Subject: Rubber vacuum suction cup for our panel grippers

Hello,

We build handling grippers for a large appliance manufacturer and need a rubber vacuum suction cup for them. It is a wear part, about 20,000 a year. Our customer reopens prices every year, so it has to be a cheap product that stays cheap to make.

Each cup must carry 11 kg at rest at -0.6 bar, with a safety factor of two, on dry, smooth, level panels. The robot lifts at up to 2.5 m/s², then traverses at up to 1 m/s², never both at once; a factor of 1.5 is enough there. The thinnest panels are 0.8 mm steel and must not be sucked into the cup and dented. Stacks are uneven, so each cup should take up 4 mm of height.

The cup goes on our existing holder plate, which we won't change. Its flange is 55 mm across and 3 mm thick with R1 edges. Behind it is a 49 mm step, 6 mm high. The front face has an 8 mm air hole in the centre and three evenly spaced blind holes, 4.5 mm wide and 4 mm deep, on a 26 mm circle. The joint must be airtight, the cup must not turn, and an operator must be able to change it by hand without tools.

Cups sit at 100 mm centres and must not touch when pressed flat. Height is limited to 20 mm by the racks, and mass to 40 g.

The cell runs at 0 to 50 °C beside open doors, with sun, ozone and warm alkaline washing, but no oil.

We expect a general rubber-goods firm with mixing, extrusion, several kinds of moulding press, bonding, a toolroom, and outside suppliers for metal parts and fabric.

Regards,
Purchasing, gripper systems

# The design

## What the cup has to hold

Three load cases follow from the brief:

- At rest: 11 kg × 9.81 × 2 = 216 N.
- Lifting: 11 × (9.81 + 2.5) × 1.5 = 203 N.
- Traversing, at a friction of 0.5: 11 × (9.81 + 1/0.5) × 1.5 = 195 N.

The rest case governs, so the cup and its hold on the plate are both sized for 216 N.

A flat cup with stops inside holds about 63.5 per cent of its ideal force, because the lip deforms and lets go early. That is an estimate to be tested.

- An 80 mm lip encloses 50.3 cm². At -60 kPa that is 302 N ideal and about 190 N real, which is too little.
- An 85 mm lip encloses 56.7 cm², for 340 N ideal and about 216 N real. I take 85 mm.

## Flat or folded, and how to hold the plate

| Choice | Option | Result at the brief's limits |
|---|---|---|
| Body | Single flat lip | 6 mm of travel in 18 mm of height: chosen |
| Body | Bellows with one fold | The plate joint takes 10.5 mm of the 20 mm, so fold and lip must share 9.5 mm. The fold adds an undercut to the mould, and the flat lip already gives more than the 4 mm asked |
| Plate joint | Rubber rim snapped over the flange | One piece, no tools: chosen |
| Plate joint | Bonded steel back, 55 × 3 mm | 56 g of steel alone, over the 40 g limit; a thinner back still needs a fastening that the plate does not offer |
| Plate joint | Steel hoop inside the rim | A 49 mm mouth must open to 55 mm, and steel will not spring back from a 12 per cent stretch |
| Plate joint | Screwed clamp ring | Needs tools, and threads that the plate lacks |

The whole cup is therefore one rubber moulding.

## A lip that follows the panel

The working side has a flat floor 48 mm across, 7.5 mm above the lip edge. From there one smooth, unbroken cone runs out to the edge. The lip is about 3.6 mm thick, measured along the axis, where it leaves the collar's blend, and tapers to 0.6 mm. The thin edge follows the panel while the thick root carries the load. An R3 blend joins the lip's back to the 60 mm collar, so the bending does not gather in a sharp corner.

Pressed flat, the cone unrolls to roughly 2 × (24 + 20) = 88 mm. Stretch may bring that to about 90 mm, still inside the 100 mm spacing.

## Keeping thin sheet out of the cup

A 0.8 mm steel sheet supported only at an 85 mm lip would bow about 1.3 mm at -60 kPa, by the formula for a simply supported disc. It could also close the air port. Eight cleats, 1.5 mm high and 4 mm wide, stop it:

- four on a 36 mm circle
- four on a 20.5 mm circle, turned 45 degrees against the outer ones

They leave 7.5 - 1.5 = 6 mm of lip travel. The widest open patch inside them is about 17 mm across, at the port.

The rings are broken so that air can reach the port when the cleats bear. The gaps between the inner cleats are 3.0 mm wide, so the narrowest passage is 4 × 3.0 × 1.5 = 18 mm². That is less than the 50 mm² of the plate's 8 mm air hole, so the last of the air leaves more slowly.

## Gripping the 55 mm flange

The socket is made smaller than the plate, so the rubber itself is the seal:

- The groove is 54 mm across for a 55 mm flange, which gives 0.5 mm of squeeze a side.
- It is 2.5 mm high for a 3 mm flange, which gives 0.5 mm across the faces.
- The mouth is 49 mm, to fit the plate's step. The rim overlaps the flange by 3 mm a side.
- The rim is 5 mm thick, inside the 6 mm of the step.
- R0.8 in the groove's corners keeps the rim from tearing at its root.

The smallest section in straight tension is the 3 mm wall round the groove. Its area is π/4 × (60² - 54²) = 537 mm², so 216 N gives 0.40 MPa on average, and the rim's off-centre pull adds bending. In use the wall sees less, because outside air presses the plate into the socket with up to 23.8 cm² × 60 kPa = 143 N. With no friction on the plate, I estimate that the rim stays on up to about 240 N, or 230 N if the compound comes out at 65 Shore A. That is too close to 216 N to rest on an estimate, so the rim has to be pulled on a soaped plate, also at 50 °C. If it slips off, it must be thicker, for which the step leaves up to 1 mm.

Three pegs on the 26 mm circle stop the cup turning. Each is 3.5 mm high with a 4 mm head, which leaves 0.25 mm a side and 0.5 mm at the bottom of the hole. The R0.5 blend at the foot spreads to 4.4 mm, which leaves only 0.05 mm a side in the 4.5 mm hole. Moulding tolerance can use that up; if the foot binds on the plate, it must be slimmer than its 3.4 mm. The waist under the head is about 3.1 mm.

The web between socket and floor is 3 mm. Its port is 10 mm, so it clears the plate's 8 mm air hole by 1 mm all round.

## Compound and moulding

Sun and ozone rule out natural rubber and plain nitrile, which crack in ozone. Silicone stands the weather but tears more easily and costs more. EPDM also stands alkaline washing and, with no oil present, it fits. I set it at 70 ± 5 Shore A, because the rim's hold depends on stiffness. The price is a lip that takes more force to flatten.

| Piece | Count | Material | Process |
|---|---|---|---|
| Cup | 1 | Carbon-filled EPDM, 70 Shore A | Compression moulding, one cavity |

Injection moulding would cure faster, but the socket's undercut still has to be peeled off a core by hand, and the mould costs more. A 5 to 10 minute cure means 1,700 to 3,300 press hours for 20,000 cups, plus handling. With a few minutes of handling for each cup, one cavity needs two to three shifts.

The mould has three plates and a loose core, and it shapes the part in these ways:

- It parts at the back corner of the lip edge, so no flash lies on the sealing cone.
- The cleats form in open pockets and pull straight out.
- The core forms the socket, pegs and port. To release it, the mouth stretches from 49 to 54 mm and the collar swells to about 64 mm. The steel round the collar must come away first.

## Fitting and changing

There are no bought parts, cables or sensors in the cup. Hose, plate and vacuum supply belong to the gripper. To fit a cup:

1. Check the lip, rim and pegs for tears.
2. Wet the flange with soapy water, never oil.
3. Line up the pegs with the holes.
4. Tuck one side of the flange into the groove and work the rim over the rest.
5. Press the plate home, then test for leaks on glass.

To remove it, peel the rim back.

## Check against the brief

| Target | Verdict |
|---|---|
| 11 kg at -0.6 bar, factor two | To be tested: 216 N estimated, 216 N needed; the rim's hold on the plate, 230 to 240 N estimated, likewise |
| 2.5 m/s² lift, 1 m/s² traverse | To be tested: 203 N and 195 N against the same 216 N |
| No dents in 0.8 mm steel | To be tested |
| 4 mm of take-up | 6 mm of travel to the cleats; sealing over the range to be tested |
| Fits the plate, does not turn | Groove and mouth suit the flange and step: 54 mm on 55 mm, 49 mm on 49 mm; the pegs have about 1 degree of play each way, and their fit and their hold against twisting are to be tested |
| Airtight joint | 0.5 mm of squeeze; to be tested |
| Changed by hand | 12 per cent stretch; hand force to be tested |
| 100 mm centres | Met: about 90 mm flat, estimated |
| 20 mm height | Met: 18 mm |
| 40 g | Met: about 30 g, estimated |
| Sun, ozone, washing, 0 to 50 °C | Suits EPDM; ageing to be tested |
| 20,000 a year | To be tested: one cavity needs two to three shifts, depending on the cure |
| Cheap product | Not costed: the price per cup has to be worked out from compound, mould, press hours and handling |

Weak spots that are still open:

- The holding force has nothing spare beyond its safety factor. If trials fall short, the lip must grow.
- The firm compound needs an estimated 140 N to press the lip down to the cleats. The buyer must say whether the gripper and the thin panels can take that at each cup; if not, the lip must be thinner.
- At full payload I expect the cleats to stand about 0.5 mm clear of a stiff panel, so the lip alone then resists sliding. If it slips in the traverse trial, the cleats must be taller; 0.5 mm more still leaves 5.5 mm of travel.
- Oil would swell the rubber, so the cell must stay free of it, as the brief states.

design.py (build123d, millimetres) builds the pieces and their assembly, and ends with product, the parts list, where each made piece names the folder of its shop programs. Its other words: bodies: what moves as one, the first standing still; order: each copy with the way it comes from, and how far; part_of: the larger machine; carries: the load of its use; yearly: how many are made in a year; spec: the ratings, loads, sizes and flows of such a product; tools: tool points with their payload.

FILE: design.py
"""Flat vacuum suction cup, 85 mm: one EPDM moulding that snaps over a gripper's round holder plate."""

from build123d import *


# Compound: carbon-filled EPDM, firm enough for the rim to hold the pull-off force on a soaped plate
SHORE_A = 70  # +-5

# Lip: a cone that tapers from its root to a thin sealing edge, on z = 0
LIP_D = 85
LIP_EDGE = 0.6
FACE_D = 48  # the flat floor of the working side
FACE_Z = 7.5
SHOULDER_Z = 9  # where the lip's back runs into the collar
SHOULDER_R = 3

# The gripper's holder plate, which the socket fits: it is not sold with the cup
PLATE_D = 55  # its flange, with edges of R1: the rim overlaps it by 3 a side
PLATE_T = 3
PLATE_GRIP = 0.5  # the seal: 17 % of the groove's wall and of the web

# Collar, and the socket for the holder plate
HEIGHT = 18
COLLAR_D = 60
MOUTH_D = 49  # takes the step on the plate's back, and stretches 12 % over its flange
WEB = 3
GROOVE_H = PLATE_T - PLATE_GRIP
GROOVE_D = PLATE_D - 2 * PLATE_GRIP  # the groove under the retaining rim
GROOVE_R = 0.8  # keeps the rim from tearing at its root
PORT_D = 10
PORT_R = 0.5  # its edge in the socket
SOCKET_Z = FACE_Z + WEB
RIM_Z = SOCKET_Z + GROOVE_H

# Pegs: a foot that blends into the web, a waist and a head
# They keep the cup from turning, in holes of the plate that are blind so that no air leaks
PEGS = 3
PEG_CIRCLE_D = 26
PEG_ANGLE = 72
PEG_H = 3.5
PEG_FOOT_D = 3.4
PEG_FOOT_H = 1.5
PEG_WAIST_D = 3
PEG_WAIST_H = 1.9
PEG_HEAD_D = 4
PEG_HEAD_H = 0.8
PEG_R = 0.5

# Cleats: two staggered rings that stop the work and leave the air a way to the port
CLEATS = 4  # in each ring
CLEAT_W = 4
CLEAT_H = 1.5  # the lip flattens by 6 before the cleats bear
CLEAT_R = 0.3
CLEAT_ANGLE = 23  # bearing of the outer cleats from the x axis
OUTER_CLEAT_D = 36
OUTER_CLEAT_ARC = 65  # between the centres of its round ends
INNER_CLEAT_D = 20.5
INNER_CLEAT_ARC = 50
CLEAT_STAGGER = 180 / CLEATS

# Rating, an estimate for dry, smooth, level work: 56.7 cm2 at -60 kPa gives 340 N, and a like cup
# reaches 63 % of that. The fixing is stronger: with no friction on the plate at all, the rim stays on
# up to about 240 N (230 N at 65 Shore A), of which the air on the plate gives 143 N.
VACUUM_BAR = -0.6
HOSE_BORE = 8
PULL_OFF_N = 216
PAYLOAD_KG = 11  # at rest, half the pull-off force
# In motion, m x (g + a upward + a sideways / 0.5 friction) x 1.5 stays under the pull-off force:
# the full payload is lifted at up to 3.2 m/s2, or carried sideways at up to 1.6 m/s2;
# at 5 m/s2 one cup lifts 9.7 kg, or carries 7.2 kg sideways.


def corners(sketch, *places):
    """The corners of a half section that lie at these (radius, height)."""
    return [sketch.vertices().sort_by_distance(place)[0] for place in places]


def make_peg():
    with BuildPart() as peg:
        with BuildSketch(Plane.XZ) as section:
            foot = (PEG_FOOT_D / 2, PEG_FOOT_H)
            waist = (PEG_WAIST_D / 2, PEG_WAIST_H)
            head = (PEG_HEAD_D / 2, PEG_H - PEG_HEAD_H)
            crown = (PEG_HEAD_D / 2, PEG_H)
            Polygon((0, 0), (PEG_FOOT_D / 2, 0), foot, waist, head, crown, (0, PEG_H), align=None)
            fillet(corners(section, waist, head, crown), PEG_R)
        revolve(axis=Axis.Z)
    return peg.part


def make_cup():
    peg = make_peg()
    with BuildPart() as cup:
        # Lip, web, collar and retaining rim
        with BuildSketch(Plane.XZ) as section:
            shoulder = (COLLAR_D / 2, SHOULDER_Z)
            groove_top = (GROOVE_D / 2, RIM_Z)
            groove_bottom = (GROOVE_D / 2, SOCKET_Z)
            Polygon(
                (0, FACE_Z),
                (FACE_D / 2, FACE_Z),
                (LIP_D / 2, 0),
                (LIP_D / 2, LIP_EDGE),
                shoulder,
                (COLLAR_D / 2, HEIGHT),
                (MOUTH_D / 2, HEIGHT),
                (MOUTH_D / 2, RIM_Z),
                groove_top,
                groove_bottom,
                (0, SOCKET_Z),
                align=None,
            )
            fillet(corners(section, shoulder), SHOULDER_R)
            fillet(corners(section, groove_top, groove_bottom), GROOVE_R)
        revolve(axis=Axis.Z)

        # Air port
        with Locations((0, 0, SOCKET_Z)):
            Hole(PORT_D / 2, depth=WEB)
        fillet(cup.edges(Select.LAST).filter_by(GeomType.CIRCLE).sort_by(Axis.Z)[-1], PORT_R)

        # Cleats
        with BuildSketch(Plane.XY.offset(FACE_Z)):
            for circle_d, arc, angle in (
                (OUTER_CLEAT_D, OUTER_CLEAT_ARC, CLEAT_ANGLE),
                (INNER_CLEAT_D, INNER_CLEAT_ARC, CLEAT_ANGLE + CLEAT_STAGGER),
            ):
                with BuildLine(mode=Mode.PRIVATE) as path:
                    CenterArc((0, 0), circle_d / 2, -arc / 2, arc)
                with PolarLocations(0, CLEATS, start_angle=angle):
                    SlotArc(path.edge(), CLEAT_W)
        extrude(amount=CLEAT_H, dir=(0, 0, -1))
        fillet(cup.edges(Select.LAST).group_by(Axis.Z)[0], CLEAT_R)

        # Pegs
        with Locations((0, 0, SOCKET_Z)):
            with PolarLocations(PEG_CIRCLE_D / 2, PEGS, start_angle=PEG_ANGLE):
                add(peg)
        fillet(cup.edges(Select.LAST).filter_by(GeomType.CIRCLE).group_by(Axis.Z)[0], PEG_R)
    return cup.part


if __name__ == "__main__":
    cup = make_cup()
    assembly = Compound(children=[
        Location((0, 0, 0)) * cup,  # Cup-1
    ])

# The cup is sold bare. It has no joint, drive or cable: the air outside flattens the lip all round,
# and the rubber springs back when the port is vented. Plate, hose and ejector are the gripper's.
product = {
    "name": "Flat rubber vacuum suction cup, 85 mm",
    "yearly": 20000,
    "part_of": "vacuum gripper of a handling robot",
    "pieces": {"Cup": {"folder": "cup", "material": "rubber EPDM", "finish": "black rubber"}},
    "bodies": {"cup": ["Cup-1"]},
    "order": [{"put": ["Cup-1"]}],
    "tools": [{"on": "Cup-1", "at": [0, 0, 0], "payload_kg": PAYLOAD_KG}],
    "carries": [{"on": ["Cup-1"], "newtons": PULL_OFF_N}],
    "spec": {
        "size": [LIP_D, LIP_D, HEIGHT],
        "grams": 30,
        # The plate's flange pulls up under the rim; the share that the air takes is left on the rim
        "loads": [{"on": "Cup-1", "newtons": PULL_OFF_N, "way": [0, 0, 1], "at": [(MOUTH_D + GROOVE_D) / 4, 0, RIM_Z]}],
        # The way through the relaxed cup; once the cleats bear, it narrows to their gaps, 18 mm2
        "flows": [{"of": "air", "bar": VACUUM_BAR, "in": [0, 0, LIP_EDGE], "out": [0, 0, SOCKET_Z], "bore": HOSE_BORE}],
    },
}
